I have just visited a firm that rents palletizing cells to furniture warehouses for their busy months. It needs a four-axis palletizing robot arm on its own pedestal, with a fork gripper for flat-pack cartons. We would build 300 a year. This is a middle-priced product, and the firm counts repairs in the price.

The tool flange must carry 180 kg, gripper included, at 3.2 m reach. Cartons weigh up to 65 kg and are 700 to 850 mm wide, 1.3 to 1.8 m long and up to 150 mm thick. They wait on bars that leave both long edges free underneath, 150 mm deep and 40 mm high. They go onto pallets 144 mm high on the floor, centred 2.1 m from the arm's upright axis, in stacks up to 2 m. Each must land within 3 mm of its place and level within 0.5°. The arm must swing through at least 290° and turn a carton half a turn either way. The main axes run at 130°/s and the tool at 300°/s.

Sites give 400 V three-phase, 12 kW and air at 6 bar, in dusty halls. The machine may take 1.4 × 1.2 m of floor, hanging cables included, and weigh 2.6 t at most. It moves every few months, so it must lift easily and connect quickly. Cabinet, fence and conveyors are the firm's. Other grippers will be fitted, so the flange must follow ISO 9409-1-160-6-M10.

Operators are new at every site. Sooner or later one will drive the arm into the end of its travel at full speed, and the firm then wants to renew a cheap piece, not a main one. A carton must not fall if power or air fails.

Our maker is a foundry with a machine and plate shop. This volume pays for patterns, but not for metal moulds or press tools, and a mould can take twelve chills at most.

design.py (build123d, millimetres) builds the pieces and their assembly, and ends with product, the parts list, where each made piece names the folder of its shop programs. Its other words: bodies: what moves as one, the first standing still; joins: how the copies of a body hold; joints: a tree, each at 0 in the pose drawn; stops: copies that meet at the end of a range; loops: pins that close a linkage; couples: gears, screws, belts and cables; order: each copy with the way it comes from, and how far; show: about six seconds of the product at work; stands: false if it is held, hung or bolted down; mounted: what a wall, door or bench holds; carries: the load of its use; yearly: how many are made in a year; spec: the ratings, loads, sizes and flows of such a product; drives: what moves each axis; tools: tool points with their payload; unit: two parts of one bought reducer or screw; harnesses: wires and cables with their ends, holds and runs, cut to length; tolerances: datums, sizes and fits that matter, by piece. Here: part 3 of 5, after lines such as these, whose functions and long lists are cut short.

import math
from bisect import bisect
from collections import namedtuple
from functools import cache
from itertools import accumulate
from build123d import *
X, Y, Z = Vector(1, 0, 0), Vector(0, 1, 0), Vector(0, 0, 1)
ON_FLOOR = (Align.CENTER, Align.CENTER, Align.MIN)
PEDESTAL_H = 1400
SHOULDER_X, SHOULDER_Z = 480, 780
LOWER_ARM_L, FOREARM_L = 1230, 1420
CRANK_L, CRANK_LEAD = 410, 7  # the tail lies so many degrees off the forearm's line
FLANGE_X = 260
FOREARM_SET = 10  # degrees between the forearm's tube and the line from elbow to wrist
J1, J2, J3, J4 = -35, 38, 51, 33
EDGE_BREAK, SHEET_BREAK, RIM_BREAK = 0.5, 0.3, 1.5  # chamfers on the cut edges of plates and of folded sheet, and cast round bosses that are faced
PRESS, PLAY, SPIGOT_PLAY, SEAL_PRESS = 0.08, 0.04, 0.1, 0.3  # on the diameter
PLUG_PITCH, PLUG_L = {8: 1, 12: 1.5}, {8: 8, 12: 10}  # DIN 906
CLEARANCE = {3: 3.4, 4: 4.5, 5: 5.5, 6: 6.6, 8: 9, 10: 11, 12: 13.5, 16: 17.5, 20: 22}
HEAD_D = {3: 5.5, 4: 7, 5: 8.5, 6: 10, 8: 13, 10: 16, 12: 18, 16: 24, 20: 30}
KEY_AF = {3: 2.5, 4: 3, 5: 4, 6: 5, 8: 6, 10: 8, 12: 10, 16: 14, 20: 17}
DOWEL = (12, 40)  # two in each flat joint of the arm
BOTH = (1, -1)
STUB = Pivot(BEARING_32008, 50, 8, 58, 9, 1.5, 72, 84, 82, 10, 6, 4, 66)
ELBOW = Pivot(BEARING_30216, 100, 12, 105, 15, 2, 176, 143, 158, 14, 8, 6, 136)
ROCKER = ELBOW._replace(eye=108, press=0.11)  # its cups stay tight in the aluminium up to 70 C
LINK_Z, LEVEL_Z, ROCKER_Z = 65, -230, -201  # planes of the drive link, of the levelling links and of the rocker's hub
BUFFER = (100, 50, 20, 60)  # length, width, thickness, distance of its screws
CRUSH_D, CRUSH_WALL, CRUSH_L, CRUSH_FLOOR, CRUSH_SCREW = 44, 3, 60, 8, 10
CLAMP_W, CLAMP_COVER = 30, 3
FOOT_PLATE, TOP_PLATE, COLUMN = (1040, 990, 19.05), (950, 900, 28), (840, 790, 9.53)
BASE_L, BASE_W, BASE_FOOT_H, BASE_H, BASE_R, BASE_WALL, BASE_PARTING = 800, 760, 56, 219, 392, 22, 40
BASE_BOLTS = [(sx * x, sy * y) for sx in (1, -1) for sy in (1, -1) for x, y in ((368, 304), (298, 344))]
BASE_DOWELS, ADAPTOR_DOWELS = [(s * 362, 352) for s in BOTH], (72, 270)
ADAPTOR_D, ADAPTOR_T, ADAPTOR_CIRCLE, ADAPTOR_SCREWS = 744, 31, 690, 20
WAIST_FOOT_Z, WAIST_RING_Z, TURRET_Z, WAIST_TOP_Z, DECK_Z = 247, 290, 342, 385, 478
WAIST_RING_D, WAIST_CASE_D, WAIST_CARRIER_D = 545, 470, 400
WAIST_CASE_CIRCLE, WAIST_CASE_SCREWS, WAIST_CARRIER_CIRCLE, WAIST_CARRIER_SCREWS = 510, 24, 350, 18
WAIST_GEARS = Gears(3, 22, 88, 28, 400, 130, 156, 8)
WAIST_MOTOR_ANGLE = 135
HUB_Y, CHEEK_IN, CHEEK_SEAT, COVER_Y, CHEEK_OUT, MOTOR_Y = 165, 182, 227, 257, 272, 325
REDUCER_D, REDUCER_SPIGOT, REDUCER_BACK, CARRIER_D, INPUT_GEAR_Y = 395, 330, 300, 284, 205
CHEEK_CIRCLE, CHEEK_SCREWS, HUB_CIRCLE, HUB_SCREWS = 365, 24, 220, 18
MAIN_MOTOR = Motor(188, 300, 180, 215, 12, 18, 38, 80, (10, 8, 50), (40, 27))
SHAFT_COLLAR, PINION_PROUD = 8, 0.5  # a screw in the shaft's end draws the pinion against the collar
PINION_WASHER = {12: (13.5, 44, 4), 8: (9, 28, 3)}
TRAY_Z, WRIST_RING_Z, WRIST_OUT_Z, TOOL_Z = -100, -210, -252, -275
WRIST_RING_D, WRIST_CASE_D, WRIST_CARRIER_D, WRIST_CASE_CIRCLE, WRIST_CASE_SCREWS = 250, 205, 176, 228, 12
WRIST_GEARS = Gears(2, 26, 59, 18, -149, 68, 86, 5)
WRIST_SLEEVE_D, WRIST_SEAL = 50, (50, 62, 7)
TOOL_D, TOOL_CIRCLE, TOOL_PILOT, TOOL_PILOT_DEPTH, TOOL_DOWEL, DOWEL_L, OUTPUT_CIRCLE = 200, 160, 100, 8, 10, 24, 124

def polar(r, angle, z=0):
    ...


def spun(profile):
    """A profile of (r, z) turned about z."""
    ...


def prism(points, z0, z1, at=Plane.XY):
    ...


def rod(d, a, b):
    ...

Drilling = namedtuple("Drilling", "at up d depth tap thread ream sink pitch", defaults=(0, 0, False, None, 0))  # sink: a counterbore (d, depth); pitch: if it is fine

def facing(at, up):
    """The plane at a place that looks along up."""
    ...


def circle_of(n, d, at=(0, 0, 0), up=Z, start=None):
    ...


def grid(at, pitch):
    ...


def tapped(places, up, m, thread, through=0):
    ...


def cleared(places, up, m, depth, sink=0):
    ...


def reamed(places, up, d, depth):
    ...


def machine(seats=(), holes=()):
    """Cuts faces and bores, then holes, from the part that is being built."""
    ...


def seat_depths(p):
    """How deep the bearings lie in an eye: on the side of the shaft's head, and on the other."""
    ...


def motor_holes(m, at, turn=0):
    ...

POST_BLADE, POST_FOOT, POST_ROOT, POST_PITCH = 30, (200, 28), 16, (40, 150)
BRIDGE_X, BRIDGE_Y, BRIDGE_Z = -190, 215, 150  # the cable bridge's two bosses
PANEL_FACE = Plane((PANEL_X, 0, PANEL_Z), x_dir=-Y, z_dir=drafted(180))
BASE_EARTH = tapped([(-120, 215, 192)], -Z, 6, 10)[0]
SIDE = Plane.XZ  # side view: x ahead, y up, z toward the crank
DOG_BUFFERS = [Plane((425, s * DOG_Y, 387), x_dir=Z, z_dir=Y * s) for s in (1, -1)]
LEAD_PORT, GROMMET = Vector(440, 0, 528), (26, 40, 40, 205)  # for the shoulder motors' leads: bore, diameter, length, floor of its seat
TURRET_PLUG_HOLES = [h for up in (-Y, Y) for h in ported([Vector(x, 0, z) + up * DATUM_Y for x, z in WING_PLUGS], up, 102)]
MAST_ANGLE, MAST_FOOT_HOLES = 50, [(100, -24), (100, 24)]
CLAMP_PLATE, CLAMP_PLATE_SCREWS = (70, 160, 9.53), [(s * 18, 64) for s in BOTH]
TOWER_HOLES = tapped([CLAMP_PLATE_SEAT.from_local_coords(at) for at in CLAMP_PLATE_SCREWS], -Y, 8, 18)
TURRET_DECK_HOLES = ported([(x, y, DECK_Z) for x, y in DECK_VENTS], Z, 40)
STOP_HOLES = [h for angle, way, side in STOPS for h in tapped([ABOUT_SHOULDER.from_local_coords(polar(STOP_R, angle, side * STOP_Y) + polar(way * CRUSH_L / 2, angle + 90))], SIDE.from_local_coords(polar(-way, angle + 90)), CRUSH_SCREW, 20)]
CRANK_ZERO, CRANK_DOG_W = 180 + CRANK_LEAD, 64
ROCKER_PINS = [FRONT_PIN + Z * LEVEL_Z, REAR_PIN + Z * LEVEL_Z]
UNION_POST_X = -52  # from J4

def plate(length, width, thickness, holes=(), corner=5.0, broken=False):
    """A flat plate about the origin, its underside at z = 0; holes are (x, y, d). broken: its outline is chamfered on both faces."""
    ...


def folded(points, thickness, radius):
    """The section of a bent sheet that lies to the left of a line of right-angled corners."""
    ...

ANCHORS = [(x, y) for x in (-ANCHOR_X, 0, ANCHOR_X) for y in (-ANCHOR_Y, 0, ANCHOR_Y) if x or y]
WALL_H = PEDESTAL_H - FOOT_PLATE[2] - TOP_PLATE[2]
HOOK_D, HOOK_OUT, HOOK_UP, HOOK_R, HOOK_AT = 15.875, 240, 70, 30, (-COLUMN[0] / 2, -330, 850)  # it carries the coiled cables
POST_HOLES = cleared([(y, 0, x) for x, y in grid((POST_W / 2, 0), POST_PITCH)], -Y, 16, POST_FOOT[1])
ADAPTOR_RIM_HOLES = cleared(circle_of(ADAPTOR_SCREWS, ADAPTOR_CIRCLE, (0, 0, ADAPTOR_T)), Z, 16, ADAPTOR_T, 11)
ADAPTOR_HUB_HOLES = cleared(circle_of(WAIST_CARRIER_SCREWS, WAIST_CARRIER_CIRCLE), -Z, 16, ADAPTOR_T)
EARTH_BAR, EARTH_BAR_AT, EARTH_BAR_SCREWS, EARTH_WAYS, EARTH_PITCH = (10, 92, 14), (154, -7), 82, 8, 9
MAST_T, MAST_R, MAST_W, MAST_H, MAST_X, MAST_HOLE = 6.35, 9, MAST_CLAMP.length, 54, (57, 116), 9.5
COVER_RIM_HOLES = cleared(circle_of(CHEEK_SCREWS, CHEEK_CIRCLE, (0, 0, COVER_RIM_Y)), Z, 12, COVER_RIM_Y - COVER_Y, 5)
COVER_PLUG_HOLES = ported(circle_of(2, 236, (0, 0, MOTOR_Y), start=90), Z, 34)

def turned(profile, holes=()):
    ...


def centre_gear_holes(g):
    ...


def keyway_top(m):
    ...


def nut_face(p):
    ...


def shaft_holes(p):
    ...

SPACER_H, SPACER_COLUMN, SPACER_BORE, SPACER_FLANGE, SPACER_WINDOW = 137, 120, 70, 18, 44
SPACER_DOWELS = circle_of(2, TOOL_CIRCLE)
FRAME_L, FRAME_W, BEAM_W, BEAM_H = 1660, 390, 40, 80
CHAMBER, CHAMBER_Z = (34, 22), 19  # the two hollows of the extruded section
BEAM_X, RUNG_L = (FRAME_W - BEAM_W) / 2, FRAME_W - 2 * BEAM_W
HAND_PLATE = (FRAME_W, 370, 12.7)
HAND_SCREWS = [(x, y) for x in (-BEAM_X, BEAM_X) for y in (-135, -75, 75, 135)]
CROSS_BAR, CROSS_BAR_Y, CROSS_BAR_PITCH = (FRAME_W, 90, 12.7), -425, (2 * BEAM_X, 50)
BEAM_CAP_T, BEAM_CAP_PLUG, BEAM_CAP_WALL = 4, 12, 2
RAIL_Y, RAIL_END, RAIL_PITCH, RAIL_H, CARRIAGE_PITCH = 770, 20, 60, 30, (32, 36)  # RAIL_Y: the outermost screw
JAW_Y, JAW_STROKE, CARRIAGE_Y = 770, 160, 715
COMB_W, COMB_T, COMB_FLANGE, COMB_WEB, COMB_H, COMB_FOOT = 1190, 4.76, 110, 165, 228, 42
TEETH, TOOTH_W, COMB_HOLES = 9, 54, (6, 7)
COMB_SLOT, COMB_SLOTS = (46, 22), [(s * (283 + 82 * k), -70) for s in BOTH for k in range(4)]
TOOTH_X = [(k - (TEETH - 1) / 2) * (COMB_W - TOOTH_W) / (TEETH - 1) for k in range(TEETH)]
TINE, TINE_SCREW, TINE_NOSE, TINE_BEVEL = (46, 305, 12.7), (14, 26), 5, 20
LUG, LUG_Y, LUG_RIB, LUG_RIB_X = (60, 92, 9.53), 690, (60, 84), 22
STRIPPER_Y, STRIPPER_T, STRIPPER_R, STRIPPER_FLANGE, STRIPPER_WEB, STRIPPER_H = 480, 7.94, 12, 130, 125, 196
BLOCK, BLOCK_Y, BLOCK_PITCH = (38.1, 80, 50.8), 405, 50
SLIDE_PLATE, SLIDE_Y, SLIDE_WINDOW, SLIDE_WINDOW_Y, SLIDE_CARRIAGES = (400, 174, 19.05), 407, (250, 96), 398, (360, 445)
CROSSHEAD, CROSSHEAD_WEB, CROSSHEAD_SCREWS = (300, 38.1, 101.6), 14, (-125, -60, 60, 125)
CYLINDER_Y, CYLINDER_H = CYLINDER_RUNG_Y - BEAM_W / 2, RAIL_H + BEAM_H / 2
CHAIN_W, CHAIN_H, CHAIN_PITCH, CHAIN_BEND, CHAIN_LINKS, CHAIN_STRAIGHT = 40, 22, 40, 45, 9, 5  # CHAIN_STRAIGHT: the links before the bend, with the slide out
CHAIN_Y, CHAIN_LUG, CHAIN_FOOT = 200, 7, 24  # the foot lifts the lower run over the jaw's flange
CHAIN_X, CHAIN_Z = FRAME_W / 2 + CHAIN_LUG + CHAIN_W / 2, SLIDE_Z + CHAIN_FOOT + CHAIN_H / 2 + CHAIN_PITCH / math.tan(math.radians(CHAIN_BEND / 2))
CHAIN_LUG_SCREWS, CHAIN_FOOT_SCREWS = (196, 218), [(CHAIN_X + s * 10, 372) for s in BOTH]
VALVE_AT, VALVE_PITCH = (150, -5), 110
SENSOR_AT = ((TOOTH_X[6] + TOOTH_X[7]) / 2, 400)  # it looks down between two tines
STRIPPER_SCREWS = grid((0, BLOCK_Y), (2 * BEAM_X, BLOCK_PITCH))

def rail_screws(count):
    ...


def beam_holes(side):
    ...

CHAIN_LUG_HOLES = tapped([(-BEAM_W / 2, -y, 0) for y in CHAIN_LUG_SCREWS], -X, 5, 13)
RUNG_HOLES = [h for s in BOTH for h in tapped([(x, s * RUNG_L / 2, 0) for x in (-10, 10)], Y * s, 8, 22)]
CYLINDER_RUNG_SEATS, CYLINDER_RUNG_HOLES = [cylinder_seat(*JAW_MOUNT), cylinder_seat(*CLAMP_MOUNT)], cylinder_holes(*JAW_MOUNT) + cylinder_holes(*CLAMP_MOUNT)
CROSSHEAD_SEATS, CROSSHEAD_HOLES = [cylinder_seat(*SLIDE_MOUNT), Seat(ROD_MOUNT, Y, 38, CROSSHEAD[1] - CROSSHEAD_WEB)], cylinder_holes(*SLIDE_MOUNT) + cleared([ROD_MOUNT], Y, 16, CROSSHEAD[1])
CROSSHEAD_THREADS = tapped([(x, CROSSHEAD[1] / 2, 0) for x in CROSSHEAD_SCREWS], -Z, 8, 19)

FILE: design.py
SLIDE_CARRIAGE_HOLES = cleared([p for s in BOTH for y in SLIDE_CARRIAGES for p in grid((s * BEAM_X, y - SLIDE_Y), CARRIAGE_PITCH)], -Z, 5, SLIDE_PLATE[2], 8.5)
SLIDE_CROSSHEAD_HOLES = cleared([(h.at.X, h.at.Y + CYLINDER_Y - SLIDE_Y) for h in CROSSHEAD_THREADS], -Z, 8, SLIDE_PLATE[2], 9)
SLIDE_POST = (110, 335)
SLIDE_HOLES = SLIDE_CARRIAGE_HOLES + SLIDE_CROSSHEAD_HOLES + tapped([(x, y - SLIDE_Y) for x, y in (*STRIPPER_SCREWS, SLIDE_POST)], -Z, 8, SLIDE_PLATE[2], SLIDE_PLATE[2])
VALVE_HOLES = tapped([(VALVE_AT[0], VALVE_AT[1] + s * VALVE_PITCH / 2, HAND_PLATE[2]) for s in BOTH], Z, 5, HAND_PLATE[2], HAND_PLATE[2])
HAND_POSTS = tapped([(x, y, HAND_PLATE[2]) for x, y in ((82, -112), (-135, 40), (20, 160), (135, 172))], Z, 8, HAND_PLATE[2], HAND_PLATE[2])
HAND_HOLES = VALVE_HOLES + HAND_POSTS + reamed(SPACER_DOWELS, -Z, TOOL_DOWEL, HAND_PLATE[2] + 2)
TINE_HOLES = tapped([(s * TINE_SCREW[0], TINE[1] / 2 - COMB_FOOT + TINE_SCREW[1], TINE[2]) for s in BOTH], Z, 6, TINE[2], TINE[2])
BLOCK_HOLES = cleared([(0, s * BLOCK_PITCH / 2, BLOCK[2] / 2) for s in BOTH], Z, 8, BLOCK[2])


def frame_section(length, holes):
    with BuildPart() as bar:
        with BuildSketch(Plane.XZ):
            Rectangle(BEAM_W, BEAM_H)
            with Locations((0, CHAMBER_Z), (0, -CHAMBER_Z)):
                Rectangle(*CHAMBER, mode=Mode.SUBTRACT)
        extrude(amount=length / 2, both=True)
        machine(holes=holes)
    return bar.part


def make_frame_beam():
    return frame_section(FRAME_L, beam_holes(1))


def make_left_frame_beam():
    with BuildPart() as bar:
        mirror(make_frame_beam(), Plane.YZ)
        machine(holes=CHAIN_LUG_HOLES)
    return bar.part


def make_frame_rung():
    return frame_section(RUNG_L, RUNG_HOLES)


def make_cross_bar():
    return plate(*CROSS_BAR, [(x, y, 9.5) for x, y in grid((0, 0), CROSS_BAR_PITCH)], broken=True)


def make_beam_cap():
    """Its two hollow plugs are pressed into the beam's chambers."""
    with BuildPart() as cap:
        add(plate(BEAM_W, BEAM_H, BEAM_CAP_T, corner=2))
        with BuildSketch():
            with Locations((0, CHAMBER_Z), (0, -CHAMBER_Z)):
                RectangleRounded(*(side + PRESS for side in CHAMBER), 3)
                RectangleRounded(*(side - 2 * BEAM_CAP_WALL for side in CHAMBER), 1, mode=Mode.SUBTRACT)
        extrude(amount=-BEAM_CAP_PLUG)
    return cap.part


def make_cylinder_rung():
    """Solid, as the cylinders' screws clamp across it."""
    with BuildPart() as bar:
        Box(BEAM_W, RUNG_L, BEAM_H)
        machine(CYLINDER_RUNG_SEATS, RUNG_HOLES + CYLINDER_RUNG_HOLES)
    return bar.part


def make_crosshead():
    """The origin lies on the edge between its underside and its inner face."""
    with BuildPart() as bar:
        Box(*CROSSHEAD, align=(Align.CENTER, Align.MIN, Align.MIN))
        machine(CROSSHEAD_SEATS, CROSSHEAD_HOLES + CROSSHEAD_THREADS)
    return bar.part


def make_slide_plate():
    with BuildPart() as slide:
        add(plate(*SLIDE_PLATE, corner=8, broken=True))
        with BuildSketch():
            with Locations((0, SLIDE_WINDOW_Y - SLIDE_Y)):
                RectangleRounded(*SLIDE_WINDOW, 15)
        extrude(amount=SLIDE_PLATE[2], mode=Mode.SUBTRACT)
        machine(holes=SLIDE_HOLES)
    return slide.part


def make_gripper_plate():
    with BuildPart() as top:
        add(plate(*HAND_PLATE, [*((p.X, p.Y, CLEARANCE[12]) for p in circle_of(6, TOOL_CIRCLE, start=0)), *((x, y, 9.5) for x, y in HAND_SCREWS)], 8, broken=True))
        machine(holes=HAND_HOLES)
    return top.part


def tooth_gaps(web):
    """The gaps between the teeth of a comb or stripper, below its web."""
    return [prism([(a + TOOTH_W / 2, -20), (b - TOOTH_W / 2, -20), (b - TOOTH_W / 2, 60), (a + TOOTH_W / 2, 60)], -300, -web) for a, b in zip(TOOTH_X, TOOTH_X[1:])]


def cut_edges(sheet, thickness):
    """The outline of a folded sheet, on both its faces."""
    bend_lines = sheet.faces().filter_by(GeomType.CYLINDER).edges().filter_by(GeomType.LINE)
    return [edge for edge in sheet.edges() if edge not in bend_lines and not math.isclose(edge.length, thickness)]


CARRIAGE_SCREWS = [p for x in (-BEAM_X, BEAM_X) for p in grid((x, CARRIAGE_Y - JAW_Y), CARRIAGE_PITCH)]
TINE_SCREWS = [(x + s * TINE_SCREW[0], TINE_SCREW[1]) for x in TOOTH_X for s in BOTH]


def make_jaw_comb():
    """The origin lies on the edge between its top and its outer face."""
    with BuildPart() as comb:
        extrude(Plane.YZ * folded([(COMB_FOOT, COMB_T - COMB_H), (0, COMB_T - COMB_H), (0, 0), (-COMB_FLANGE, 0)], COMB_T, COMB_T), COMB_W / 2, both=True)
        add(tooth_gaps(COMB_WEB), mode=Mode.SUBTRACT)
        chamfer(cut_edges(comb, COMB_T), SHEET_BREAK)
        with BuildSketch():
            with Locations(*COMB_SLOTS):
                SlotOverall(*COMB_SLOT)
        extrude(amount=-COMB_T, mode=Mode.SUBTRACT)
        chamfer(comb.edges(Select.LAST).filter_by(Plane.XY), SHEET_BREAK)
        with Locations(*CARRIAGE_SCREWS):
            Cylinder(COMB_HOLES[0] / 2, 4 * COMB_T, mode=Mode.SUBTRACT)
        with Locations(*[(x, y, -COMB_H) for x, y in TINE_SCREWS]):
            Cylinder(COMB_HOLES[1] / 2, 4 * COMB_T, mode=Mode.SUBTRACT)
    return comb.part


def make_jaw_gusset():
    with BuildPart() as gusset:
        with BuildSketch():
            Polygon((7, 0), (COMB_FOOT - 4, 0), (COMB_FOOT - 4, 20), (8, COMB_H - 18), (0, COMB_H - 18), (0, 7), align=None)
        extrude(amount=COMB_T)
    return gusset.part


def make_jaw_lug():
    return plate(*LUG, [(0, CYLINDER_H - LUG[1] / 2, 13)], 2)


def make_lug_rib():
    length, high = LUG_RIB
    with BuildPart() as rib:
        with BuildSketch():
            Polygon((7, 0), (length, 0), (length, 10), (8, high), (0, high), (0, 7), align=None)
        extrude(amount=COMB_T)
    return rib.part


def make_tine():
    tip, run = -TINE[1] / 2, (TINE[2] - TINE_NOSE) / math.tan(math.radians(TINE_BEVEL))
    with BuildPart() as tine:
        add(plate(*TINE, corner=10))
        with BuildSketch(Plane.YZ):
            Polygon((tip, TINE_NOSE), (tip + run, TINE[2]), (tip, TINE[2]), align=None)
        extrude(amount=TINE[0], both=True, mode=Mode.SUBTRACT)
        machine(holes=TINE_HOLES)
    return tine.part


STRIPPER_HOLES = [(x, y - STRIPPER_Y, d) for places, d in ((STRIPPER_SCREWS, 9.5), ([SENSOR_AT], 18.5), (CHAIN_FOOT_SCREWS, 6), ([(s * x, SENSOR_AT[1]) for s in BOTH for x in (476, 534)], 14)) for x, y in places]


def make_stripper_plate():
    with BuildPart() as stripper:
        extrude(Plane.YZ * folded([(0, -STRIPPER_H), (0, 0), (-STRIPPER_FLANGE, 0)], STRIPPER_T, STRIPPER_R), COMB_W / 2, both=True)
        add(tooth_gaps(STRIPPER_WEB), mode=Mode.SUBTRACT)
        chamfer(cut_edges(stripper, STRIPPER_T), SHEET_BREAK)
        for x, y, d in STRIPPER_HOLES:
            with Locations((x, y)):
                Cylinder(d / 2, 4 * STRIPPER_T, mode=Mode.SUBTRACT)
        chamfer(stripper.edges().filter_by(GeomType.CIRCLE).filter_by(Plane.XY), SHEET_BREAK)
    return stripper.part


def make_stripper_block():
    with BuildPart() as block:
        Box(*BLOCK)
        machine(holes=BLOCK_HOLES)
    return block.part


# ---------------------------------------------------------------- Bought parts


def ring_profile(bore, od, z0, z1):
    return [(bore / 2, z0), (od / 2, z0), (od / 2, z1), (bore / 2, z1)]


def hexagon(af, z0, z1):
    return prism([tuple(polar(af / math.sqrt(3), 60 * k))[:2] for k in range(6)], z0, z1)


@cache
def make_cap_screw(m, length, head=None, key=None):
    """ISO 4762, or DIN 7984 with its lower head and smaller key."""
    head = head or m
    with BuildPart() as screw:
        add(spun([(0, -length), (m / 2, -length), (m / 2, 0), (HEAD_D[m] / 2, 0), (HEAD_D[m] / 2, 0.9 * head), (0.44 * HEAD_D[m], head), (0, head)]))
        add(hexagon(key or KEY_AF[m], 0.45 * head, head), mode=Mode.SUBTRACT)
    return screw.part


@cache
def make_nut(m, af, height):
    with BuildPart() as nut:
        add(hexagon(af, 0, height))
        Cylinder(m / 2, height, align=ON_FLOOR, mode=Mode.SUBTRACT)
    return nut.part


@cache
def make_ring(bore, od, height):
    return turned(ring_profile(bore, od, 0, height))


@cache
def make_set_screw(m, length):
    with BuildPart() as screw:
        add(rod(m, (0, 0, -length), (0, 0, 0)))
        add(hexagon(m / 2, -m / 2, 0), mode=Mode.SUBTRACT)
    return screw.part


POST_L = 60


@cache
def make_standoff(m, af, length, stud):
    with BuildPart() as post:
        add([hexagon(af, 0, length), rod(m, (0, 0, -stud), (0, 0, 0))])
        add(rod(m, (0, 0, length - 2.5 * m), (0, 0, length)), mode=Mode.SUBTRACT)
    return post.part


@cache
def make_taper_plug(m):
    return make_set_screw(m, PLUG_L[m])


Clip = namedtuple("Clip", "d reach run arc grams")  # reach: from the bundle's axis to the screw; run, arc: of the rubber
ARM_CLIP, BRANCH_CLIP = Clip(20, 18.5, 8.33, 298, (13.1, 2.8)), Clip(15, 16, 7.08, 292, (11.2, 2.1))
CLIP_W, CLIP_T, CLIP_LINER, CLIP_BEND, CLIP_TAB = 15, 1, 1.8, 1.5, 2.2


def clip_centre(c):
    return Z * (c.d / 2 + CLIP_LINER + CLIP_T)


def make_clip_band(c):
    centre, end = clip_centre(c).Z, c.reach + CLIP_W / 2
    r, bend, upper = centre - CLIP_T / 2, CLIP_BEND + CLIP_T / 2, CLIP_TAB - CLIP_T / 2
    fall = math.degrees(math.asin((centre - upper - bend) / (r + bend)))
    knee = polar(r + bend, fall).X
    with BuildPart() as band:
        with BuildLine(Plane.XZ) as path:
            Line((end, CLIP_T / 2), (0, CLIP_T / 2))
            CenterArc((0, centre), r, -90, -270 - fall)
            CenterArc((knee, upper + bend), bend, 180 - fall, 90 + fall)
            Line((knee, upper), (end, upper))
        with BuildSketch(Plane((end, 0, CLIP_T / 2), x_dir=Y, z_dir=-X)):
            Rectangle(CLIP_W, CLIP_T)
        sweep(path=path.line)
        with Locations((c.reach, 0)):
            Cylinder(3.2, 10, mode=Mode.SUBTRACT)
        fillet(band.edges().filter_by(Axis.Z).group_by(Axis.X)[-1], 0.4 * CLIP_W)
    return band.part


def make_clip_liner(c):
    with BuildPart() as liner:
        with BuildSketch(Plane.YZ) as channel:
            with Locations((0, (CLIP_T + CLIP_LINER - 0.8) / 2)):
                Rectangle(CLIP_W + 2.4, CLIP_T + CLIP_LINER + 0.8)
            with Locations((0, CLIP_T / 2)):
                Rectangle(CLIP_W + 0.1, CLIP_T + 0.1, mode=Mode.SUBTRACT)
            with Locations((0, -0.5)):
                Rectangle(CLIP_W - 4, 1.2, mode=Mode.SUBTRACT)
        extrude(amount=c.run)
        revolve(channel.sketch, axis=Axis(clip_centre(c), Y), revolution_arc=c.arc)
        split(bisect_by=Plane.XY)
    return liner.part


def make_clamp_half(c):
    with BuildPart() as half:
        add(plate(CLAMP_W, c.length, c.height / 2, [(0, s * c.pitch / 2, 7) for s in BOTH], 3))
        with Locations((0, 0, c.height / 2)):
            Cylinder(c.d / 2, CLAMP_W, rotation=(0, 90, 0), mode=Mode.SUBTRACT)
    return half.part


def make_clamp_cover(c):
    return plate(CLAMP_W, c.length, CLAMP_COVER, [(0, s * c.pitch / 2, 7) for s in BOTH], 3)


@cache
def make_o_ring(bore, cord):
    with BuildPart() as ring:
        Torus((bore + cord) / 2, cord / 2)
    return ring.part


def o_ring_groove(d, z, way=1):
    """A stretch of a spigot's profile, with the groove for a 3 mm cord at z."""
    return [(d / 2, z - way * 2.1), (d / 2 - 2.5, z - way * 2.1), (d / 2 - 2.5, z + way * 2.1), (d / 2, z + way * 2.1)]


FACE_GROOVE, WAIST_FACE_RING, HUB_FACE_RING, WRIST_FACE_RING = 2.4, 300, 255, 90  # depth; bores of the O-rings on the carriers' faces


def face_groove(bore, z):
    """A stretch of a carrier's lower face, with the groove for a 3 mm cord, which lies against its outer wall."""
    r = bore / 2 + 2.9
    return [(r - 4, z), (r - 4, z + FACE_GROOVE), (r, z + FACE_GROOVE), (r, z)]


@cache
def make_bearing_cup(b):
    slope = math.tan(math.radians(b.angle))
    return turned([(0.04 - b.apex * slope, 0), (b.od / 2 - 1, 0), (b.od / 2, 1), (b.od / 2, b.c), (0.04 + (b.c - b.apex) * slope, b.c)])


@cache
def make_bearing_cone(b):
    """The inner ring with its set of rollers, as the body that they sweep."""
    race = lambda z: (z - b.apex) * math.tan(math.radians(b.angle))
    low, high = b.t - 0.87 * b.b, b.t - 0.19 * b.b
    return turned([(b.bore / 2, b.t - b.b), (race(low) - 0.8 * b.roller, b.t - b.b), (race(low) - 0.8 * b.roller, low), (race(low), low), (race(high), high), (race(high) - 0.6 * b.roller, high), (race(high) - 0.6 * b.roller, b.t), (b.bore / 2 + 1, b.t), (b.bore / 2, b.t - 1)])


@cache
def make_shaft_seal(d, od, w):
    """DIN 3760 before it is fitted, its back at z = 0 and its lip below."""
    r, out = d / 2 - SEAL_PRESS, (od + SEAL_PRESS) / 2
    return turned([(r + 1, 0), (out, 0), (out, -w), (out - 1.5, -w), (out - 1.5, -2), (r + 2.5, -2), (r + 2.5, 1 - w), (r, 1 - w), (r, 2.5 - w), (r + 1, 3.5 - w)])


@cache
def make_end_cap(od, w):
    r = (od + SEAL_PRESS) / 2
    return turned([(0, 0), (r, 0), (r, -w), (r - 2, -w), (r - 2, -2), (0, -2)])


@cache
def make_lock_nut(p):
    with BuildPart() as nut:
        add(spun(ring_profile(p.bearing.bore, p.nut_d, 0, p.nut_w)))
        if p is STUB:  # it lies down in the eye, where only a pin socket reaches it
            with PolarLocations((p.bearing.bore + p.nut_d) / 4, 4):
                Cylinder(2.15, p.nut_w, align=ON_FLOOR, mode=Mode.SUBTRACT)
        else:
            with PolarLocations(p.nut_d / 2, 4):
                Box(5, 6, p.nut_w, align=ON_FLOOR, mode=Mode.SUBTRACT)
    return nut.part


def plain(holes):
    """Tapped holes of a bought unit."""
    return [Drilling(h.at, h.up, h.tap, h.thread, h.tap, h.thread) for h in holes]


def motor_sockets(m):
    """Mouths of the power and the feedback socket, and the way in which their plugs leave."""
    return ([Vector((m.side + d) / 2 + 7, y, m.length - 85) for y, d in zip((-22, 30), m.sockets)], -Z) if m is MAIN_MOTOR else ([Vector(0, y, m.length + 16) for y in (-20, 20)], Z)


def shaft_end_hole(m):
    """DIN 332-2."""
    return plain(tapped([(0, 0, -m.shaft_l)], -Z, m.screw, 2 * m.screw + 4))


def rotor_profile(m, gap=0.0):
    r, drum, disc = m.shaft / 2 + 4 + gap / 10, 0.29 * m.side + gap, 0.3 * m.side + gap
    a, b, c, d, e = (round(f * m.length) for f in (0.12, 0.64, 0.76, 0.79, 0.93))
    return [(r, -5), (r, a - gap), (drum, a - gap), (drum, b + gap), (r, b + gap), (r, c - gap), (disc, c - gap), (disc, d + gap), (6 + gap, d + gap), (6 + gap, e + gap), (0, e + gap)]


@cache
def make_motor_case(m):
    """Its flange at z = 0, the shaft toward -z."""
    stack, r = round(0.84 * m.length), m.spigot / 2
    with BuildPart() as case:
        with BuildSketch():
            RectangleRounded(m.side, m.side, m.side / 9)
        extrude(amount=stack)
        with Locations((0, 0, m.flange_t)):
            with GridLocations(m.side, m.side, 2, 2):
                notch = m.side - m.circle / math.sqrt(2) + HEAD_D[m.screw] + 6
                Box(notch, notch, stack, align=ON_FLOOR, mode=Mode.SUBTRACT)
        add(spun([(0, stack), (0.47 * m.side, stack), (0.45 * m.side, m.length - 6), (0.45 * m.side - 6, m.length), (0, m.length)]))
        add(spun([(0, -4.8), (r, -4.8), (r, -3.9), (r - 1.5, -3.9), (r - 1.5, -1.1), (r, -1.1), (r, 0), (0, 0)]))
        mouths, way = motor_sockets(m)
        for mouth, d in zip(mouths, m.sockets):
            add(rod(d, mouth, mouth - way * 36))
            if m is MAIN_MOTOR:
                add(rod(24, mouth + Z * 20, mouth + Z * 20 - X * (d / 2 + 10)))
        add(spun([(0, -5), *rotor_profile(m, 0.5)]), mode=Mode.SUBTRACT)
        machine(holes=cleared(motor_holes(m, (0, 0, m.flange_t)), Z, m.screw, m.flange_t))
    return case.part


@cache
def make_motor_rotor(m):
    """Shaft, magnet drum and brake disc. Its DIN 6885 key is h9 in the gear's JS9 keyway, and so bears on both flanks as the drive reverses."""
    width, height, length = m.key
    with BuildPart() as rotor:
        add(spun([(0, -m.shaft_l), (m.shaft / 2, -m.shaft_l), (m.shaft / 2, -SHAFT_COLLAR), (m.shaft / 2 + 4, -SHAFT_COLLAR), *rotor_profile(m)[1:]]))
        with Locations((m.shaft / 2 + 3 - height / 2, 0, 4 - m.shaft_l)):
            Box(height, width, length, align=ON_FLOOR)
        machine(holes=shaft_end_hole(m))
    return rotor.part


WAIST_CASE_HOLES = cleared(circle_of(WAIST_CASE_SCREWS, WAIST_CASE_CIRCLE, (0, 0, WAIST_RING_Z)), -Z, 12, TURRET_Z - WAIST_RING_Z, 13)
WAIST_CARRIER_HOLES = plain(tapped(circle_of(WAIST_CARRIER_SCREWS, WAIST_CARRIER_CIRCLE, (0, 0, WAIST_FOOT_Z)), -Z, 16, 32))
WRIST_CASE_HOLES = cleared(circle_of(WRIST_CASE_SCREWS, WRIST_CASE_CIRCLE, (0, 0, WRIST_OUT_Z + 3)), -Z, 10, WRIST_RING_Z - WRIST_OUT_Z - 3, 10)
WRIST_CARRIER_HOLES = plain(tapped(circle_of(6, OUTPUT_CIRCLE, (0, 0, WRIST_OUT_Z), start=0), -Z, 12, 24))
HUB_HOLES = cleared(circle_of(HUB_SCREWS, HUB_CIRCLE, (0, 0, 288)), Z, 16, 288 - HUB_Y, 13)
WAIST_INPUT, WRIST_INPUT = (118, 150, 120), (56, 74, 85)  # bore, journal, length
RUN = 0.05  # between the parts of a reducer


def input_race(g, journal, less=0.0):
    """The ball bearing that locates a hollow input in its carrier."""
    r = journal / 2 - less
    return [(r, g.z - 45 + less), (r + 8, g.z - 45 + less), (r + 8, g.z - 30 - less), (r, g.z - 30 - less)]


def input_holes(g):
    return plain(tapped(circle_of(6, g.circle, (0, 0, g.z)), Z, g.screw, g.screw + 4.5))


def make_waist_reducer_case():
    bore, r = (WAIST_CARRIER_D - SPIGOT_PLAY) / 2 + RUN, (WAIST_CASE_D - SPIGOT_PLAY) / 2
    return turned([(bore, WAIST_FOOT_Z + 5), (r + 2, WAIST_FOOT_Z + 5), (r + 2, WAIST_RING_Z), (WAIST_RING_D / 2, WAIST_RING_Z), (WAIST_RING_D / 2, TURRET_Z), (r, TURRET_Z), *o_ring_groove(2 * r, TURRET_Z + 7), (r, WAIST_TOP_Z), (bore, WAIST_TOP_Z)], WAIST_CASE_HOLES)


def make_waist_reducer_carrier():
    mouth, *wall = ring_profile(WAIST_INPUT[1], WAIST_CARRIER_D - SPIGOT_PLAY, WAIST_FOOT_Z, WAIST_TOP_Z)
    return turned([mouth, *face_groove(WAIST_FACE_RING, WAIST_FOOT_Z), *wall, *input_race(WAIST_GEARS, WAIST_INPUT[1])[::-1]], WAIST_CARRIER_HOLES)


def hollow_input(g, bore, journal, length):
    flange = g.circle / 2 + g.screw + 1
    return turned([(bore / 2, g.z - length), (journal / 2 - RUN, g.z - length), *input_race(g, journal, RUN), (journal / 2 - RUN, g.z - 14), (flange, g.z - 14), (flange, g.z), (g.bore / 2, g.z), (g.bore / 2, g.z + 8), (bore / 2, g.z + 8)], input_holes(g))


def make_waist_reducer_input():
    return hollow_input(WAIST_GEARS, *WAIST_INPUT)


def make_wrist_reducer_case():
    bore, r, top = (WRIST_CARRIER_D - SPIGOT_PLAY) / 2 + RUN, (WRIST_CASE_D - SPIGOT_PLAY) / 2, WRIST_RING_Z + 40
    return turned([(bore, WRIST_OUT_Z + 3), (WRIST_RING_D / 2, WRIST_OUT_Z + 3), (WRIST_RING_D / 2, WRIST_RING_Z), (r, WRIST_RING_Z), *o_ring_groove(2 * r, WRIST_RING_Z + 5), (r, top), (bore, top)], WRIST_CASE_HOLES)


def make_wrist_reducer_carrier():
    bore, r, top = WRIST_INPUT[1] / 2, (WRIST_CARRIER_D - SPIGOT_PLAY) / 2, WRIST_RING_Z + 40
    return turned([(bore, WRIST_OUT_Z), *face_groove(WRIST_FACE_RING, WRIST_OUT_Z), (r - 0.5, WRIST_OUT_Z), (r, WRIST_OUT_Z + 0.5), (r, top), (bore, top), *input_race(WRIST_GEARS, 2 * bore)[::-1]], WRIST_CARRIER_HOLES)


def make_wrist_reducer_input():
    return hollow_input(WRIST_GEARS, *WRIST_INPUT)


@cache
def make_shoulder_reducer_case():
    bore, r, back = (CARRIER_D - SPIGOT_PLAY) / 2 + RUN, (REDUCER_SPIGOT - SPIGOT_PLAY) / 2, (REDUCER_BACK - SPIGOT_PLAY) / 2
    return turned([(bore, CHEEK_IN + 2), (r, CHEEK_IN + 2), (r, CHEEK_SEAT), (REDUCER_D / 2, CHEEK_SEAT), (REDUCER_D / 2, COVER_Y), (back, COVER_Y), *o_ring_groove(2 * back, COVER_Y + 8), (back, 290), (bore, 290)],
                  cleared(circle_of(CHEEK_SCREWS, CHEEK_CIRCLE, (0, 0, COVER_Y)), Z, 12, COVER_Y - CHEEK_SEAT))


@cache
def make_shoulder_reducer_carrier():
    mouth, *wall = ring_profile(58, CARRIER_D - SPIGOT_PLAY, HUB_Y, 288)
    return turned([mouth, *face_groove(HUB_FACE_RING, HUB_Y), *wall], HUB_HOLES)


@cache
def make_shoulder_reducer_input():
    m, top = MAIN_MOTOR, MOTOR_Y - SHAFT_COLLAR - 1
    floor, hole = MOTOR_Y - m.shaft_l, CLEARANCE[m.screw] / 2
    with BuildPart() as gear:
        add(spun([(hole, INPUT_GEAR_Y), (20, INPUT_GEAR_Y), (20, 232), (29 - RUN, 232), (29 - RUN, top), (m.shaft / 2, top), (m.shaft / 2, floor), (hole, floor)]))
        with Locations((0, 0, floor)):
            Box(keyway_top(m), m.key[0], top - floor, align=(Align.MIN, Align.CENTER, Align.MIN), mode=Mode.SUBTRACT)
    return gear.part


BUFFER_PAD = 14
BUFFER_HOLES = cleared([(s * BUFFER[3] / 2, 0, BUFFER[2]) for s in BOTH], Z, 6, BUFFER[2], BUFFER_PAD)


@cache
def make_buffer():
    with BuildPart() as pad:
        add(plate(*BUFFER[:3]))
        machine(holes=BUFFER_HOLES)
    return pad.part


# The rotary union takes air and signals across J4; its z = 0 lies on the sleeve's end
UNION_D, UNION_H, UNION_HUB, UNION_SCREWS = 58, 78, 16, (75, 195)
UNION_AIR, UNION_SOCKET = (Vector(0, s * 13, UNION_H + 14) for s in BOTH)
UNION_TAILS = [Vector(0, y, 0) for y in (6, -8)]  # hose, cable
UNION_THREADS = plain([h for a in UNION_SCREWS for h in tapped([polar(UNION_D / 2, a, 6 - UNION_HUB)], polar(1, a), 4, 4.5)])


def union_stem(gap=0.0):
    return [(15 + gap, 8 + 10 * gap), (15 + gap, 20 - gap), (20 + gap, 20 - gap), (20 + gap, UNION_H - 8 + gap), (0, UNION_H - 8 + gap)]


def make_union_rotor():
    return turned([(0, 0), (WRIST_SLEEVE_D / 2, 0), (WRIST_SLEEVE_D / 2, -UNION_HUB), (UNION_D / 2, -UNION_HUB), (UNION_D / 2, 8), *union_stem()], UNION_THREADS)


def make_union_housing():
    """Its fork straddles a post, so that it stands still and yet floats on its bearings."""
    with BuildPart() as housing:
        add([rod(UNION_D - 2, Z * 8.5, Z * UNION_H), *(rod(16, port, port - Z * 16) for port in (UNION_AIR, UNION_SOCKET))])
        with BuildSketch(Plane.XY.offset(20)):
            Rectangle(10 - UNION_POST_X, 30, align=(Align.MAX, Align.CENTER))
            with Locations((UNION_POST_X - 4, 0)):
                Rectangle(28, 15.4, mode=Mode.SUBTRACT)
        extrude(amount=3)
        add(spun([(0, 8.5), *union_stem(RUN)]), mode=Mode.SUBTRACT)
    return housing.part


def make_earth_bar():
    """Its clamping screws are not drawn."""
    return plate(*EARTH_BAR, [(0, s * EARTH_BAR_SCREWS / 2, CLEARANCE[4]) for s in BOTH], 0)


DRAIN_MOUTH = Vector(-26, 0, 19)


def make_drain_elbow():
    with BuildPart() as elbow:
        add([rod(12, Z * -9, Z), hexagon(17, 0, 7), rod(16, Z, Z * (DRAIN_MOUTH.Z + 9)), rod(15, Z * DRAIN_MOUTH.Z, DRAIN_MOUTH)])
        add([rod(8, Z * -9, Z * (DRAIN_MOUTH.Z + 4)), rod(7, Z * DRAIN_MOUTH.Z, DRAIN_MOUTH)], mode=Mode.SUBTRACT)
    return elbow.part


SOCKET_W, SOCKET_H, HOOD_H = 43, 29, 100


def gland_mouth(s):
    return Vector(0, -s.hood / 2 - 28, HOOD_H - 28)


def make_socket_housing(s):
    with BuildPart() as housing:
        add(plate(SOCKET_W, s.flange, 5, [(x, y, 4.5) for x, y in grid((0, 0), s.pitch)], 4))
        add(plate(SOCKET_W, s.hood, SOCKET_H, corner=6))
        with Locations((0, 0, -12)):
            Box(s.cut[0] - 3, s.cut[1] - 4, SOCKET_H + 22, align=ON_FLOOR)
    return housing.part


def make_plug_hood(s):
    """Its gland points down."""
    with BuildPart() as hood:
        add(plate(SOCKET_W + 2, s.hood, HOOD_H, corner=6))
        fillet(hood.edges().group_by(Axis.Z)[-1], 5)
        add(rod(s.gland, Z * gland_mouth(s).Z, gland_mouth(s)))
        Box(s.cut[0] - 3, s.cut[1] - 4, 10, align=ON_FLOOR, mode=Mode.SUBTRACT)
    return hood.part


def make_air_inlet():
    with BuildPart() as fitting:
        add([hexagon(24, 0, 8), rod(20, (0, 0, -26), (0, 0, 20))])
        add(rod(8, (0, 0, -26), (0, 0, 20)), mode=Mode.SUBTRACT)
    return fitting.part


def make_grease_outlet():
    with BuildPart() as fitting:
        add([make_air_inlet(), rod(12, Z * 20, Z * 32)])
    return fitting.part


def rail_outline(grow=0.0):
    half = [(10, 0), (10, 7), (7.3, 9.5), (7.3, 11.5), (10, 14), (10, 15.5), (8, 17.5)]
    return [(s * (x + grow), z + grow * (z > 15)) for s in BOTH for x, z in half[::s]]


def rail_length(count):
    return (count - 1) * RAIL_PITCH + 2 * RAIL_END


def rail_holes(count):
    return [Drilling(Vector(0, y, 17.5), Z, 6, 17.5, sink=(9.5, 8.5)) for y in rail_screws(count)]


CARRIAGE_HOLES = plain(tapped([(x, y, RAIL_H) for x, y in grid((0, 0), CARRIAGE_PITCH)], Z, 5, 6))


@cache
def make_rail(count):
    with BuildPart() as rail:
        add(prism(rail_outline(), 0, rail_length(count), Plane.XZ.offset(-RAIL_Y - RAIL_END)))
        machine(holes=rail_holes(count))
    return rail.part


@cache
def make_carriage():
    with BuildPart() as carriage:
        with Locations((0, 0, 4.6)):
            Box(44, 77.5, RAIL_H - 4.6, align=ON_FLOOR)
        add(prism(rail_outline(0.04), -50, 50, Plane.XZ), mode=Mode.SUBTRACT)
        machine(holes=CARRIAGE_HOLES)
    return carriage.part


SWITCH, SWITCH_SLOT = (5.2, 5, 29), 3  # width, height, length; depth of its slot


def cylinder_threads(c):
    return plain([h for z, up in ((0, Z), (-c.length, -Z)) for h in tapped([(x, y, z) for x, y in grid((0, 0), (c.pitch, c.pitch))], up, c.screw, 18)])


def cylinder_ports(c):
    """The mouths of the front and the rear flow control, which look at each other."""
    return [(Vector(0, c.side / 2 + 13, way * (c.length - c.cap - 36) / 2 - c.length / 2), Z * -way) for way in BOTH]


def switch_seats(c):
    """The switches lie over the piston at both ends of its stroke, with their leads toward each other."""
    return [Pos(0, c.side / 2 - 1.5 - SWITCH_SLOT, (way * c.stroke - c.length) / 2) * Rot(0, 90 + 90 * way, 0) for way in BOTH]


@cache
def make_cylinder_body(c):
    with BuildPart() as barrel:
        with Locations((0, 0, -c.cap / 2), (0, 0, c.cap / 2 - c.length)):
            Box(c.side, c.side, c.cap)
        fillet(barrel.edges().filter_by(Axis.Z), 5)
        with BuildSketch(Plane.XY.offset(-c.cap)):
            RectangleRounded(c.side - 3, c.side - 3, 6.5)
            with PolarLocations(c.side / 2 - 1.5, 4):
                Rectangle(2 * SWITCH_SLOT, SWITCH[0], mode=Mode.SUBTRACT)
        extrude(amount=2 * c.cap - c.length)
        add(rod(c.nose, (0, 0, -c.length - 4), (0, 0, c.nose_l)))
        for mouth, way in cylinder_ports(c):
            banjo = mouth - way * 18
            add([rod(17, banjo - Y * 14, banjo + Y * 9), rod(c.hose[0] + 6, banjo, mouth)])
        add([rod(c.bore, (0, 0, c.cap - c.length), (0, 0, -c.cap)), rod(c.rod + 0.1, (0, 0, -40), (0, 0, 30))], mode=Mode.SUBTRACT)
        machine(holes=cylinder_threads(c))
    return barrel.part


@cache
def make_cylinder_rod(c):
    """Drawn fully out."""
    back, piston, (m, _, stud) = c.cap - c.length + c.stroke, c.bore / 2 - RUN, c.thread
    return turned([(0, back), (piston, back), (piston, -c.cap), (c.rod / 2, -c.cap), (c.rod / 2, c.reach), (m / 2, c.reach), (m / 2, c.reach + stud), (0, c.reach + stud)])


def make_cylinder_switch():
    with BuildPart() as switch:
        Box(*SWITCH, align=(Align.CENTER, Align.MIN, Align.CENTER))
    return switch.part


VALVE_PORTS = {name: [Vector(x, 45, z) for z in (41, 58)] for name, x in (("front jaw", -24), ("rear jaw", 0), ("clamp", 24))}
VALVE_INPUTS = {name: Vector(18 * k - 27, 45, 22) for k, name in enumerate((*VALVE_PORTS, "parcel"))}
VALVE_AIR, VALVE_SOCKET = Vector(16, -45, 22), Vector(-16, -45, 22)


def make_valve_block():
    with BuildPart() as block:
        add(plate(80, VALVE_PITCH + 14, 6, [(0, s * VALVE_PITCH / 2, 5.5) for s in BOTH]))
        add(plate(76, 74, 68, corner=4))
        add([rod(14, port, Vector(port.X, 0, port.Z)) for port in (*sum(VALVE_PORTS.values(), []), *VALVE_INPUTS.values(), VALVE_AIR, VALVE_SOCKET)])
    return block.part


def make_parcel_sensor():
    with BuildPart() as sensor:
        add([rod(18, (0, 0, -25), (0, 0, 30)), hexagon(24, 0, 4), rod(12, (0, 0, 30), (0, 0, 42))])
    return sensor.part


CHAIN_BAR = (10, 3)  # length and thickness of a link's cross bars
CHAIN_LUG_BORES = cleared([(y - CHAIN_Y, -BEAM_H / 2 - CHAIN_Z, -CHAIN_W / 2) for y in CHAIN_LUG_SCREWS], Z, 5, CHAIN_LUG)
CHAIN_THREADS = plain(tapped([(CHAIN_Y + CHAIN_STRAIGHT * CHAIN_PITCH - y, CHAIN_H / 2 + CHAIN_FOOT, x - CHAIN_X) for x, y in CHAIN_FOOT_SCREWS], Y, 5, 10))


def chain_bends(travel):
    """How far each hinge is bent with the slide drawn in so far: the bend rolls back by half the travel."""
    share = lambda links: min(max(links + 1 - CHAIN_STRAIGHT + travel / (2 * CHAIN_PITCH), 0), 1)
    return [CHAIN_BEND * (share(k) - share(k - 180 / CHAIN_BEND)) for k in range(CHAIN_LINKS + 1)]

def make_chain_link(eyes=True, pins=True):
    """It runs along x, from its eyes on the z axis to its pins."""
    (bar, wall), half = CHAIN_BAR, CHAIN_W / 2
    with BuildPart() as link:
        with Locations((CHAIN_PITCH / 2, 0)):
            Box(bar, CHAIN_H, CHAIN_W)
            Box(bar, CHAIN_H - 2 * wall, CHAIN_W - 10, mode=Mode.SUBTRACT)
        for side in BOTH * eyes:
            with BuildSketch(Plane.XY.offset(side * half)):
                Rectangle(CHAIN_PITCH / 2, CHAIN_H, align=(Align.MIN, Align.CENTER))
                Circle(CHAIN_H / 2)
                Circle(3.1, mode=Mode.SUBTRACT)
            extrude(amount=-side * 2.4)
        for side in BOTH * pins:
            with BuildSketch(Plane((CHAIN_PITCH, 0, side * (half - 5)))):
                Rectangle(CHAIN_PITCH / 2, CHAIN_H, align=(Align.MAX, Align.CENTER))
                Circle(CHAIN_H / 2)
            extrude(amount=side * 2.4)
            with Locations((CHAIN_PITCH, 0, side * (half - 2))):
                Cylinder(3, 4)
        if not (eyes and pins):  # an end has a tongue for the tie
            with Locations((CHAIN_PITCH / 2 + (10 if eyes else -10), (wall - CHAIN_H) / 2)):
                Box(26, wall, 8)
    return link.part


def make_chain_fixed_end():
    back, front = (h.at for h in CHAIN_LUG_BORES)
    with BuildPart() as end:
        add(make_chain_link(eyes=False))
        add(prism([(back.X - 7, back.Y - 8), (front.X + 7, back.Y - 8), (front.X + 7, CHAIN_H / 2), (front.X - 5, CHAIN_H / 2), (back.X - 7, back.Y + 8)], -CHAIN_W / 2 - CHAIN_LUG, -CHAIN_W / 2))
        machine(holes=CHAIN_LUG_BORES)
    return end.part


def make_chain_moving_end():
    with BuildPart() as end:
        add(make_chain_link(pins=False))
        with Locations(((CHAIN_PITCH - CHAIN_BAR[0]) / 2, CHAIN_H / 2)):
            Box(20, CHAIN_FOOT, CHAIN_W, align=(Align.MIN, Align.MIN, Align.CENTER))
        machine(holes=CHAIN_THREADS)
    return end.part


# ---------------------------------------------------------------- Where the links stand

BASE = Pos(0, 0, PEDESTAL_H)
PANEL = BASE * PANEL_FACE.location
TURRET = BASE * Rot(0, 0, J1)
SHOULDER_AT = TURRET * SIDE.location * Pos(SHOULDER_X, SHOULDER_Z)
LOWER_ARM = SHOULDER_AT * Rot(0, 0, 90 - J2)
CRANK = SHOULDER_AT * Rot(0, 0, CRANK_ZERO - J3)
DRIVE_LINK = SHOULDER_AT * Pos(polar(CRANK_L, CRANK_ZERO - J3, LINK_Z)) * Rot(0, 0, 90 - J2)
LEVELLING_LINK = SHOULDER_AT * Pos(ROCKER_PINS[1]) * Rot(0, 0, 90 - J2)
ELBOW_AT = SHOULDER_AT * Pos(polar(LOWER_ARM_L, 90 - J2))
FOREARM = ELBOW_AT * Rot(0, 0, -J3 - FOREARM_SET)
FRONT_ROD = ELBOW_AT * Pos(ROCKER_PINS[0]) * Rot(0, 0, -J3)
WRIST_AT = ELBOW_AT * Pos(polar(FOREARM_L, -J3)) * SIDE.location.inverse()
J4_AT = WRIST_AT * Pos(FLANGE_X, 0)
TOOL = J4_AT * Rot(0, 0, J4) * Pos(0, 0, TOOL_Z)
HAND = TOOL * Pos(0, 0, -SPACER_H - HAND_PLATE[2])
WORLD, OVER = Location(), Rot(180, 0, 0)


def spot(frame, point=(0, 0, 0)):
    return [round(v, 3) for v in (frame * Pos(Vector(point))).position]


def heading(frame, way=Z):
    return [round(v, 6) for v in (frame * Pos(Vector(way).normalized())).position - frame.position]


UP, DOWN, NEAR, FAR = [0, 0, 1], [0, 0, -1], heading(SHOULDER_AT), heading(SHOULDER_AT, -Z)

# ---------------------------------------------------------------- The copies, in the order of assembly

PLACES, SCREWS, JOINS, GRIPS = {}, {}, [], {}
BODIES = {"base": []}


def fit(piece, link, *places):
    """Books copies of a piece on a link, and gives their names."""
    known = PLACES.setdefault(piece, [])
    names = [f"{piece}-{len(known) + k + 1}" for k in range(len(places))]
    known += places
    BODIES.setdefault(link, []).extend(names)
    return names


def over(frame, holes, lift=0.0):
    """Places on the axes of holes, so far above their mouths."""
    return [frame * facing(h.at + h.up * lift, h.up).location for h in holes]


def put(copies, way, travel=60):
    return {"put": copies, "from": way, "travel": travel}


def screw_in(piece, m, length, link, places):
    SCREWS[piece] = (m, length)
    return put(fit(piece, link, *places), heading(places[0]), length + 5)


def one_by_one(step):
    return [step | {"put": [copy]} for copy in step["put"]]


def joined(copies, to, how):
    JOINS.extend([copy, to, how] for copy in copies)
    return copies


def earth_point(frame, hole, link, travel=20):
    """A screw and a serrated washer on bare metal, for the ring of an earth wire."""
    return [put(fit("Earth washer", link, *over(frame, [hole])), heading(frame, hole.up), travel), screw_in("Earth screw", 6, 8, link, over(frame, [hole], 0.7)) | {"travel": travel}]


def dowels_in(piece, link, places):
    """m6 in H7; half of each stands out."""
    return put(joined(fit("Dowel", link, *(place * Pos(0, 0, 1 - DOWEL[1] / 2) for place in places)), piece, "press"), heading(places[0]), 30)


def bearings_in(p, at, eye, eye_link, shaft_link):
    """Presses a pivot's two bearings and its seals into an eye."""
    steps, b = [], p.bearing
    for side, depth in zip((at, at * OVER), seat_depths(p)):
        seat = side * Pos(0, 0, p.eye / 2 - depth)
        steps.append(put(joined(fit(f"Bearing {b.name} outer ring", eye_link, seat), eye, "press") + fit(f"Bearing {b.name} inner ring", shaft_link, seat), heading(side), depth + 5))
        if side is at or p not in (STUB, ROCKER):
            steps.append(put(joined(fit(f"Pivot seal {p.collar}", eye_link, side * Pos(0, 0, p.eye / 2 - 1)), eye, "press"), heading(side), 20))
    return steps


def shaft_in(p, at, name, link):
    """Pushes a shaft in and screws its head down; in a fork, its bush follows from the other side."""
    steps = [put(fit(f"{name} shaft", link, at), NEAR, p.reach - nut_face(p) + p.nut_w + 5), screw_in(f"Shaft screw M{p.screw}", p.screw, 20 if p is ELBOW else 16, link, over(at, shaft_holes(p), 1 - p.screw))]
    return steps if p is STUB else [*steps, put(fit(f"{name} bush", link, at), FAR, 180 if p is ELBOW else 85)]


def nut_on(p, at, link):
    return put(fit(f"Lock nut M{p.bearing.bore}", link, at * Pos(0, 0, nut_face(p)) * OVER), FAR, 40)


def cap_on(p, at, eye, link):
    return put(joined(fit(f"End cap {p.bearing.od}", link, at * OVER * Pos(0, 0, p.eye / 2 - 1)), eye, "press"), FAR, 20)


def geared_motor(name, g, m, at, turn, link, rotor):
    """A motor gets its O-ring and pinion on the bench, and is then let into its seat."""
    case, gear = at * Rot(0, 0, turn), at * Pos(0, 0, -m.shaft_l - PINION_PROUD)
    washer = gear * Pos(0, 0, -PINION_WASHER[m.screw][2])
    kind = "Main" if m is MAIN_MOTOR else "Wrist"
    steps = [
        {"put": fit(f"{kind} motor", link, case) + fit(f"{kind} motor rotor", rotor, at)},
        put(fit(f"{kind} motor O-ring", link, at * Pos(0, 0, -2.5)), DOWN, 90),
        put(fit(f"{name} pinion", rotor, gear), DOWN, 90),
        put(fit(f"{name} pinion washer", rotor, washer), DOWN, 20),
        put(fit(f"{name} pinion screw", rotor, washer * OVER), DOWN, 35),
    ]
    return [{"group": f"{name} motor unit", "steps": steps}, put([f"@{name} motor unit"], UP, 100), motor_screws(m, case, link)]


def motor_screws(m, case, link):
    return screw_in(f"Motor screw M{m.screw}", m.screw, 35 if m is MAIN_MOTOR else 25, link, [case * Pos(p) for p in motor_holes(m, (0, 0, m.flange_t))])


def centre_gear_on(name, g, at, link):
    seat = at * Pos(0, 0, g.z)
    return [put(fit(f"{name} centre gear", link, seat), UP), screw_in(f"{name} gear screw", g.screw, 30 if g is WAIST_GEARS else 20, link, over(seat, centre_gear_holes(g), -g.screw - 1))]


def pedestal_steps():
    middle, (length, width, t) = FOOT_PLATE[2] + WALL_H / 2, COLUMN
    foot = fit("Foot plate", "base", WORLD)
    longs = fit("Long wall", "base", *(Rot(0, 0, a) * Pos(0, t - width / 2, middle) * SIDE.location for a in (0, 180)))
    shorts = fit("Short wall", "base", *(Rot(0, 0, a) * Pos(0, t - length / 2, middle) * SIDE.location for a in (-90, 90)))
    top, hook = fit("Top plate", "base", Pos(0, 0, PEDESTAL_H - TOP_PLATE[2])), fit("Cable hook", "base", Pos(HOOK_AT))
    for plate_ in foot + top:
        joined(longs + shorts, plate_, "weld")  # MAG fillet welds
    for wall in longs:
        joined(shorts, wall, "weld")
    washers = fit("Anchor washer", "base", *(Pos(x, y, FOOT_PLATE[2]) for x, y in ANCHORS))
    studs = fit("Anchor stud", "base", *(Pos(x, y, 0) for x, y in ANCHORS))
    nuts = fit("Anchor nut", "base", *(Pos(x, y, FOOT_PLATE[2] + 3) for x, y in ANCHORS))
    return [{"put": foot}, put(longs, UP), put(shorts[:1], [-1, 0, 0]), put(shorts[1:], [1, 0, 0]), put(top, UP), put(joined(hook, shorts[0], "weld"), [-1, 0, 0]), put(studs, UP, 90), *one_by_one(put(washers, UP, 70)), *one_by_one(put(nuts, UP, 70))]


def base_steps():
    steps = [{"put": fit("Base", "base", BASE)}, *earth_point(BASE, BASE_EARTH, "base", 200), put(fit("Cable bridge", "base", CABLE_BRIDGE), DOWN, 160), screw_in("Bracket screw", 8, 20, "base", [CABLE_BRIDGE * Pos(s * BRIDGE_Y, 0) * OVER for s in BOTH])]
    return [
        dowels_in("Top plate-1", "base", [BASE * Pos(at) for at in BASE_DOWELS]),
        {"group": "base", "steps": steps}, put(["@base"], UP), screw_in("Base screw", 20, 80, "base", [BASE * Pos(x, y, BASE_FOOT_H - 6) for x, y in BASE_BOLTS]),
        dowels_in("Base-1", "base", [BASE * Pos(polar(ADAPTOR_CIRCLE / 2, a, BASE_H)) for a in ADAPTOR_DOWELS]),
    ]


def crush_cup_on(hole):
    path = lambda travel: {"path": [spot(Rot(0, 0, J1), move) for move in (hole.up * travel, Y * -hole.at.Y, Z * 500)]}
    return [{"put": fit("Crush cup", "turret", *over(TURRET, [hole]))} | path(35), {"put": screw_in("Crush cup screw", CRUSH_SCREW, 25, "turret", over(TURRET, [hole], CRUSH_FLOOR))["put"]} | path(CRUSH_L + 20)]


def waist_steps():
    adaptor, geared = BASE * Pos(0, 0, BASE_H), TURRET * Rot(0, 0, WAIST_MOTOR_ANGLE + 180 / WAIST_GEARS.wheel)
    steps = [
        {"put": fit("Waist reducer case", "turret", TURRET) + fit("Waist reducer carrier", "base", BASE) + fit("Waist reducer input", "waist input", geared)},
        *centre_gear_on("Waist", WAIST_GEARS, geared, "waist input"),
        put(fit("Waist O-ring", "turret", TURRET * Pos(0, 0, TURRET_Z + 7)), UP, 100),
        put(fit("Turret", "turret", TURRET), UP, 120),
        screw_in("Waist case screw", 12, 60, "turret", over(TURRET, WAIST_CASE_HOLES, -13)),
        put(fit("Waist face O-ring", "base", BASE * Pos(0, 0, WAIST_FOOT_Z + FACE_GROOVE / 2)), DOWN, 20),
        put(fit("Adaptor ring", "base", adaptor), DOWN),
        screw_in("Waist carrier screw", 16, 55, "base", over(adaptor, ADAPTOR_HUB_HOLES)),
        put(joined(fit("Waist sleeve", "base", adaptor), "Adaptor ring-1", "press"), DOWN, 290),
        put(fit("Drain elbow", "base", DRAIN_ELBOW), DOWN, 20),
        put(joined(fit("Waist seal", "turret", TURRET * Pos(0, 0, DECK_Z)), "Turret-1", "press"), UP, 40),
    ]
    return [
        {"group": "waist", "steps": steps}, put(["@waist"], UP),
        *({"put": screw_in("Adaptor screw", 16, 50, "base", over(adaptor, [hole], -11))["put"], "path": [[0, 0, 68], spot(WORLD, (hole.at.X * 1.5, hole.at.Y * 1.5, 0))]} for hole in ADAPTOR_RIM_HOLES),
        put(fit("Stop post", "base", STOP_POST), UP), screw_in("Post screw", 16, 55, "base", [place * OVER for place in over(STOP_POST, POST_HOLES, -POST_FOOT[1])]),
        *(step for hole in STOP_HOLES for step in crush_cup_on(hole)),
        put(fit("Clamp plate", "turret", TOWER_PLATE), NEAR, 30), screw_in("Plate screw", 8, 25, "turret", over(TURRET, TOWER_HOLES, CLAMP_PLATE[2])),
        put(fit("Cable mast", "turret", CABLE_MAST), UP),
        screw_in("Bracket screw", 8, 20, "turret", [CABLE_MAST * Pos(x, y, MAST_T) for x, y in MAST_FOOT_HOLES]),
        *geared_motor("Waist", WAIST_GEARS, MAIN_MOTOR, WAIST_MOTOR, -90, "turret", "J1 rotor"),
        *(put(fit("Grease plug", "turret", place), heading(place), 20) for place in over(TURRET, TURRET_PLUG_HOLES + TURRET_DECK_HOLES)),
        *(put(joined(fit("Lead grommet", "turret", TURRET * facing(LEAD_PORT + up * GROMMET[3], up).location), "Turret-1", "press"), heading(TURRET, up)) for up in (Y, -Y)),
        *(step for seat in DOG_BUFFERS for step in buffer_on(TURRET * seat.location, "turret")),
        *shaft_in(STUB, TOWER_PIVOT, "Stub", "turret"),
    ]


def shoulder_steps(side, output, link, rotor):
    """One of the two like drives: reducer, cover and motor go in from outside the cheek."""
    way, motor = heading(side), shoulder_motor(side)
    reducer = [
        {"put": fit("Shoulder reducer case", "turret", side) + fit("Shoulder reducer carrier", link, output)},
        put(fit("Hub O-ring", link, output * Pos(0, 0, HUB_Y + FACE_GROOVE / 2)), heading(side, -Z), 20),
    ]
    unit = [
        {"put": fit("Main motor", "turret", motor) + fit("Main motor rotor", rotor, motor)},
        put(fit("Main motor O-ring", "turret", motor * Pos(0, 0, -2.5)), heading(side, -Z), 90),
        put(fit("Shoulder reducer input gear", rotor, motor * Pos(0, 0, -MOTOR_Y)), heading(side, -Z), 90),
        screw_in("Draw screw", MAIN_MOTOR.screw, 60, rotor, [side * Pos(0, 0, INPUT_GEAR_Y) * OVER]),
    ]
    return [
        {"group": link + " reducer", "steps": reducer}, put([f"@{link} reducer"], way, 130),
        screw_in("Hub screw", 16, 140, link, over(output, HUB_HOLES, -13)),
        put(fit("Cover O-ring", "turret", side * Pos(0, 0, COVER_Y + 8)), way, 70),
        put(fit("Motor cover", "turret", side), way, 80),
        screw_in("Cheek screw", 12, 70, "turret", over(side, COVER_RIM_HOLES, -5)),
        put(fit("Grease plug", "turret", *over(side, COVER_PLUG_HOLES)), way, 20),
        {"group": rotor + " unit", "steps": unit}, put([f"@{rotor} unit"], way, 140),
        motor_screws(MAIN_MOTOR, motor, "turret"),
    ]


def shoulder_motor(side):
    """The sockets hang underneath."""
    return side * Pos(0, 0, MOTOR_Y) * Rot(0, 0, -90 if side is SHOULDER_AT else 90)


def buffer_on(seat, link):
    return [put(fit("Buffer", link, seat), heading(seat), 30), screw_in("Buffer screw", 6, 16, link, over(seat, BUFFER_HOLES, -BUFFER_PAD))]
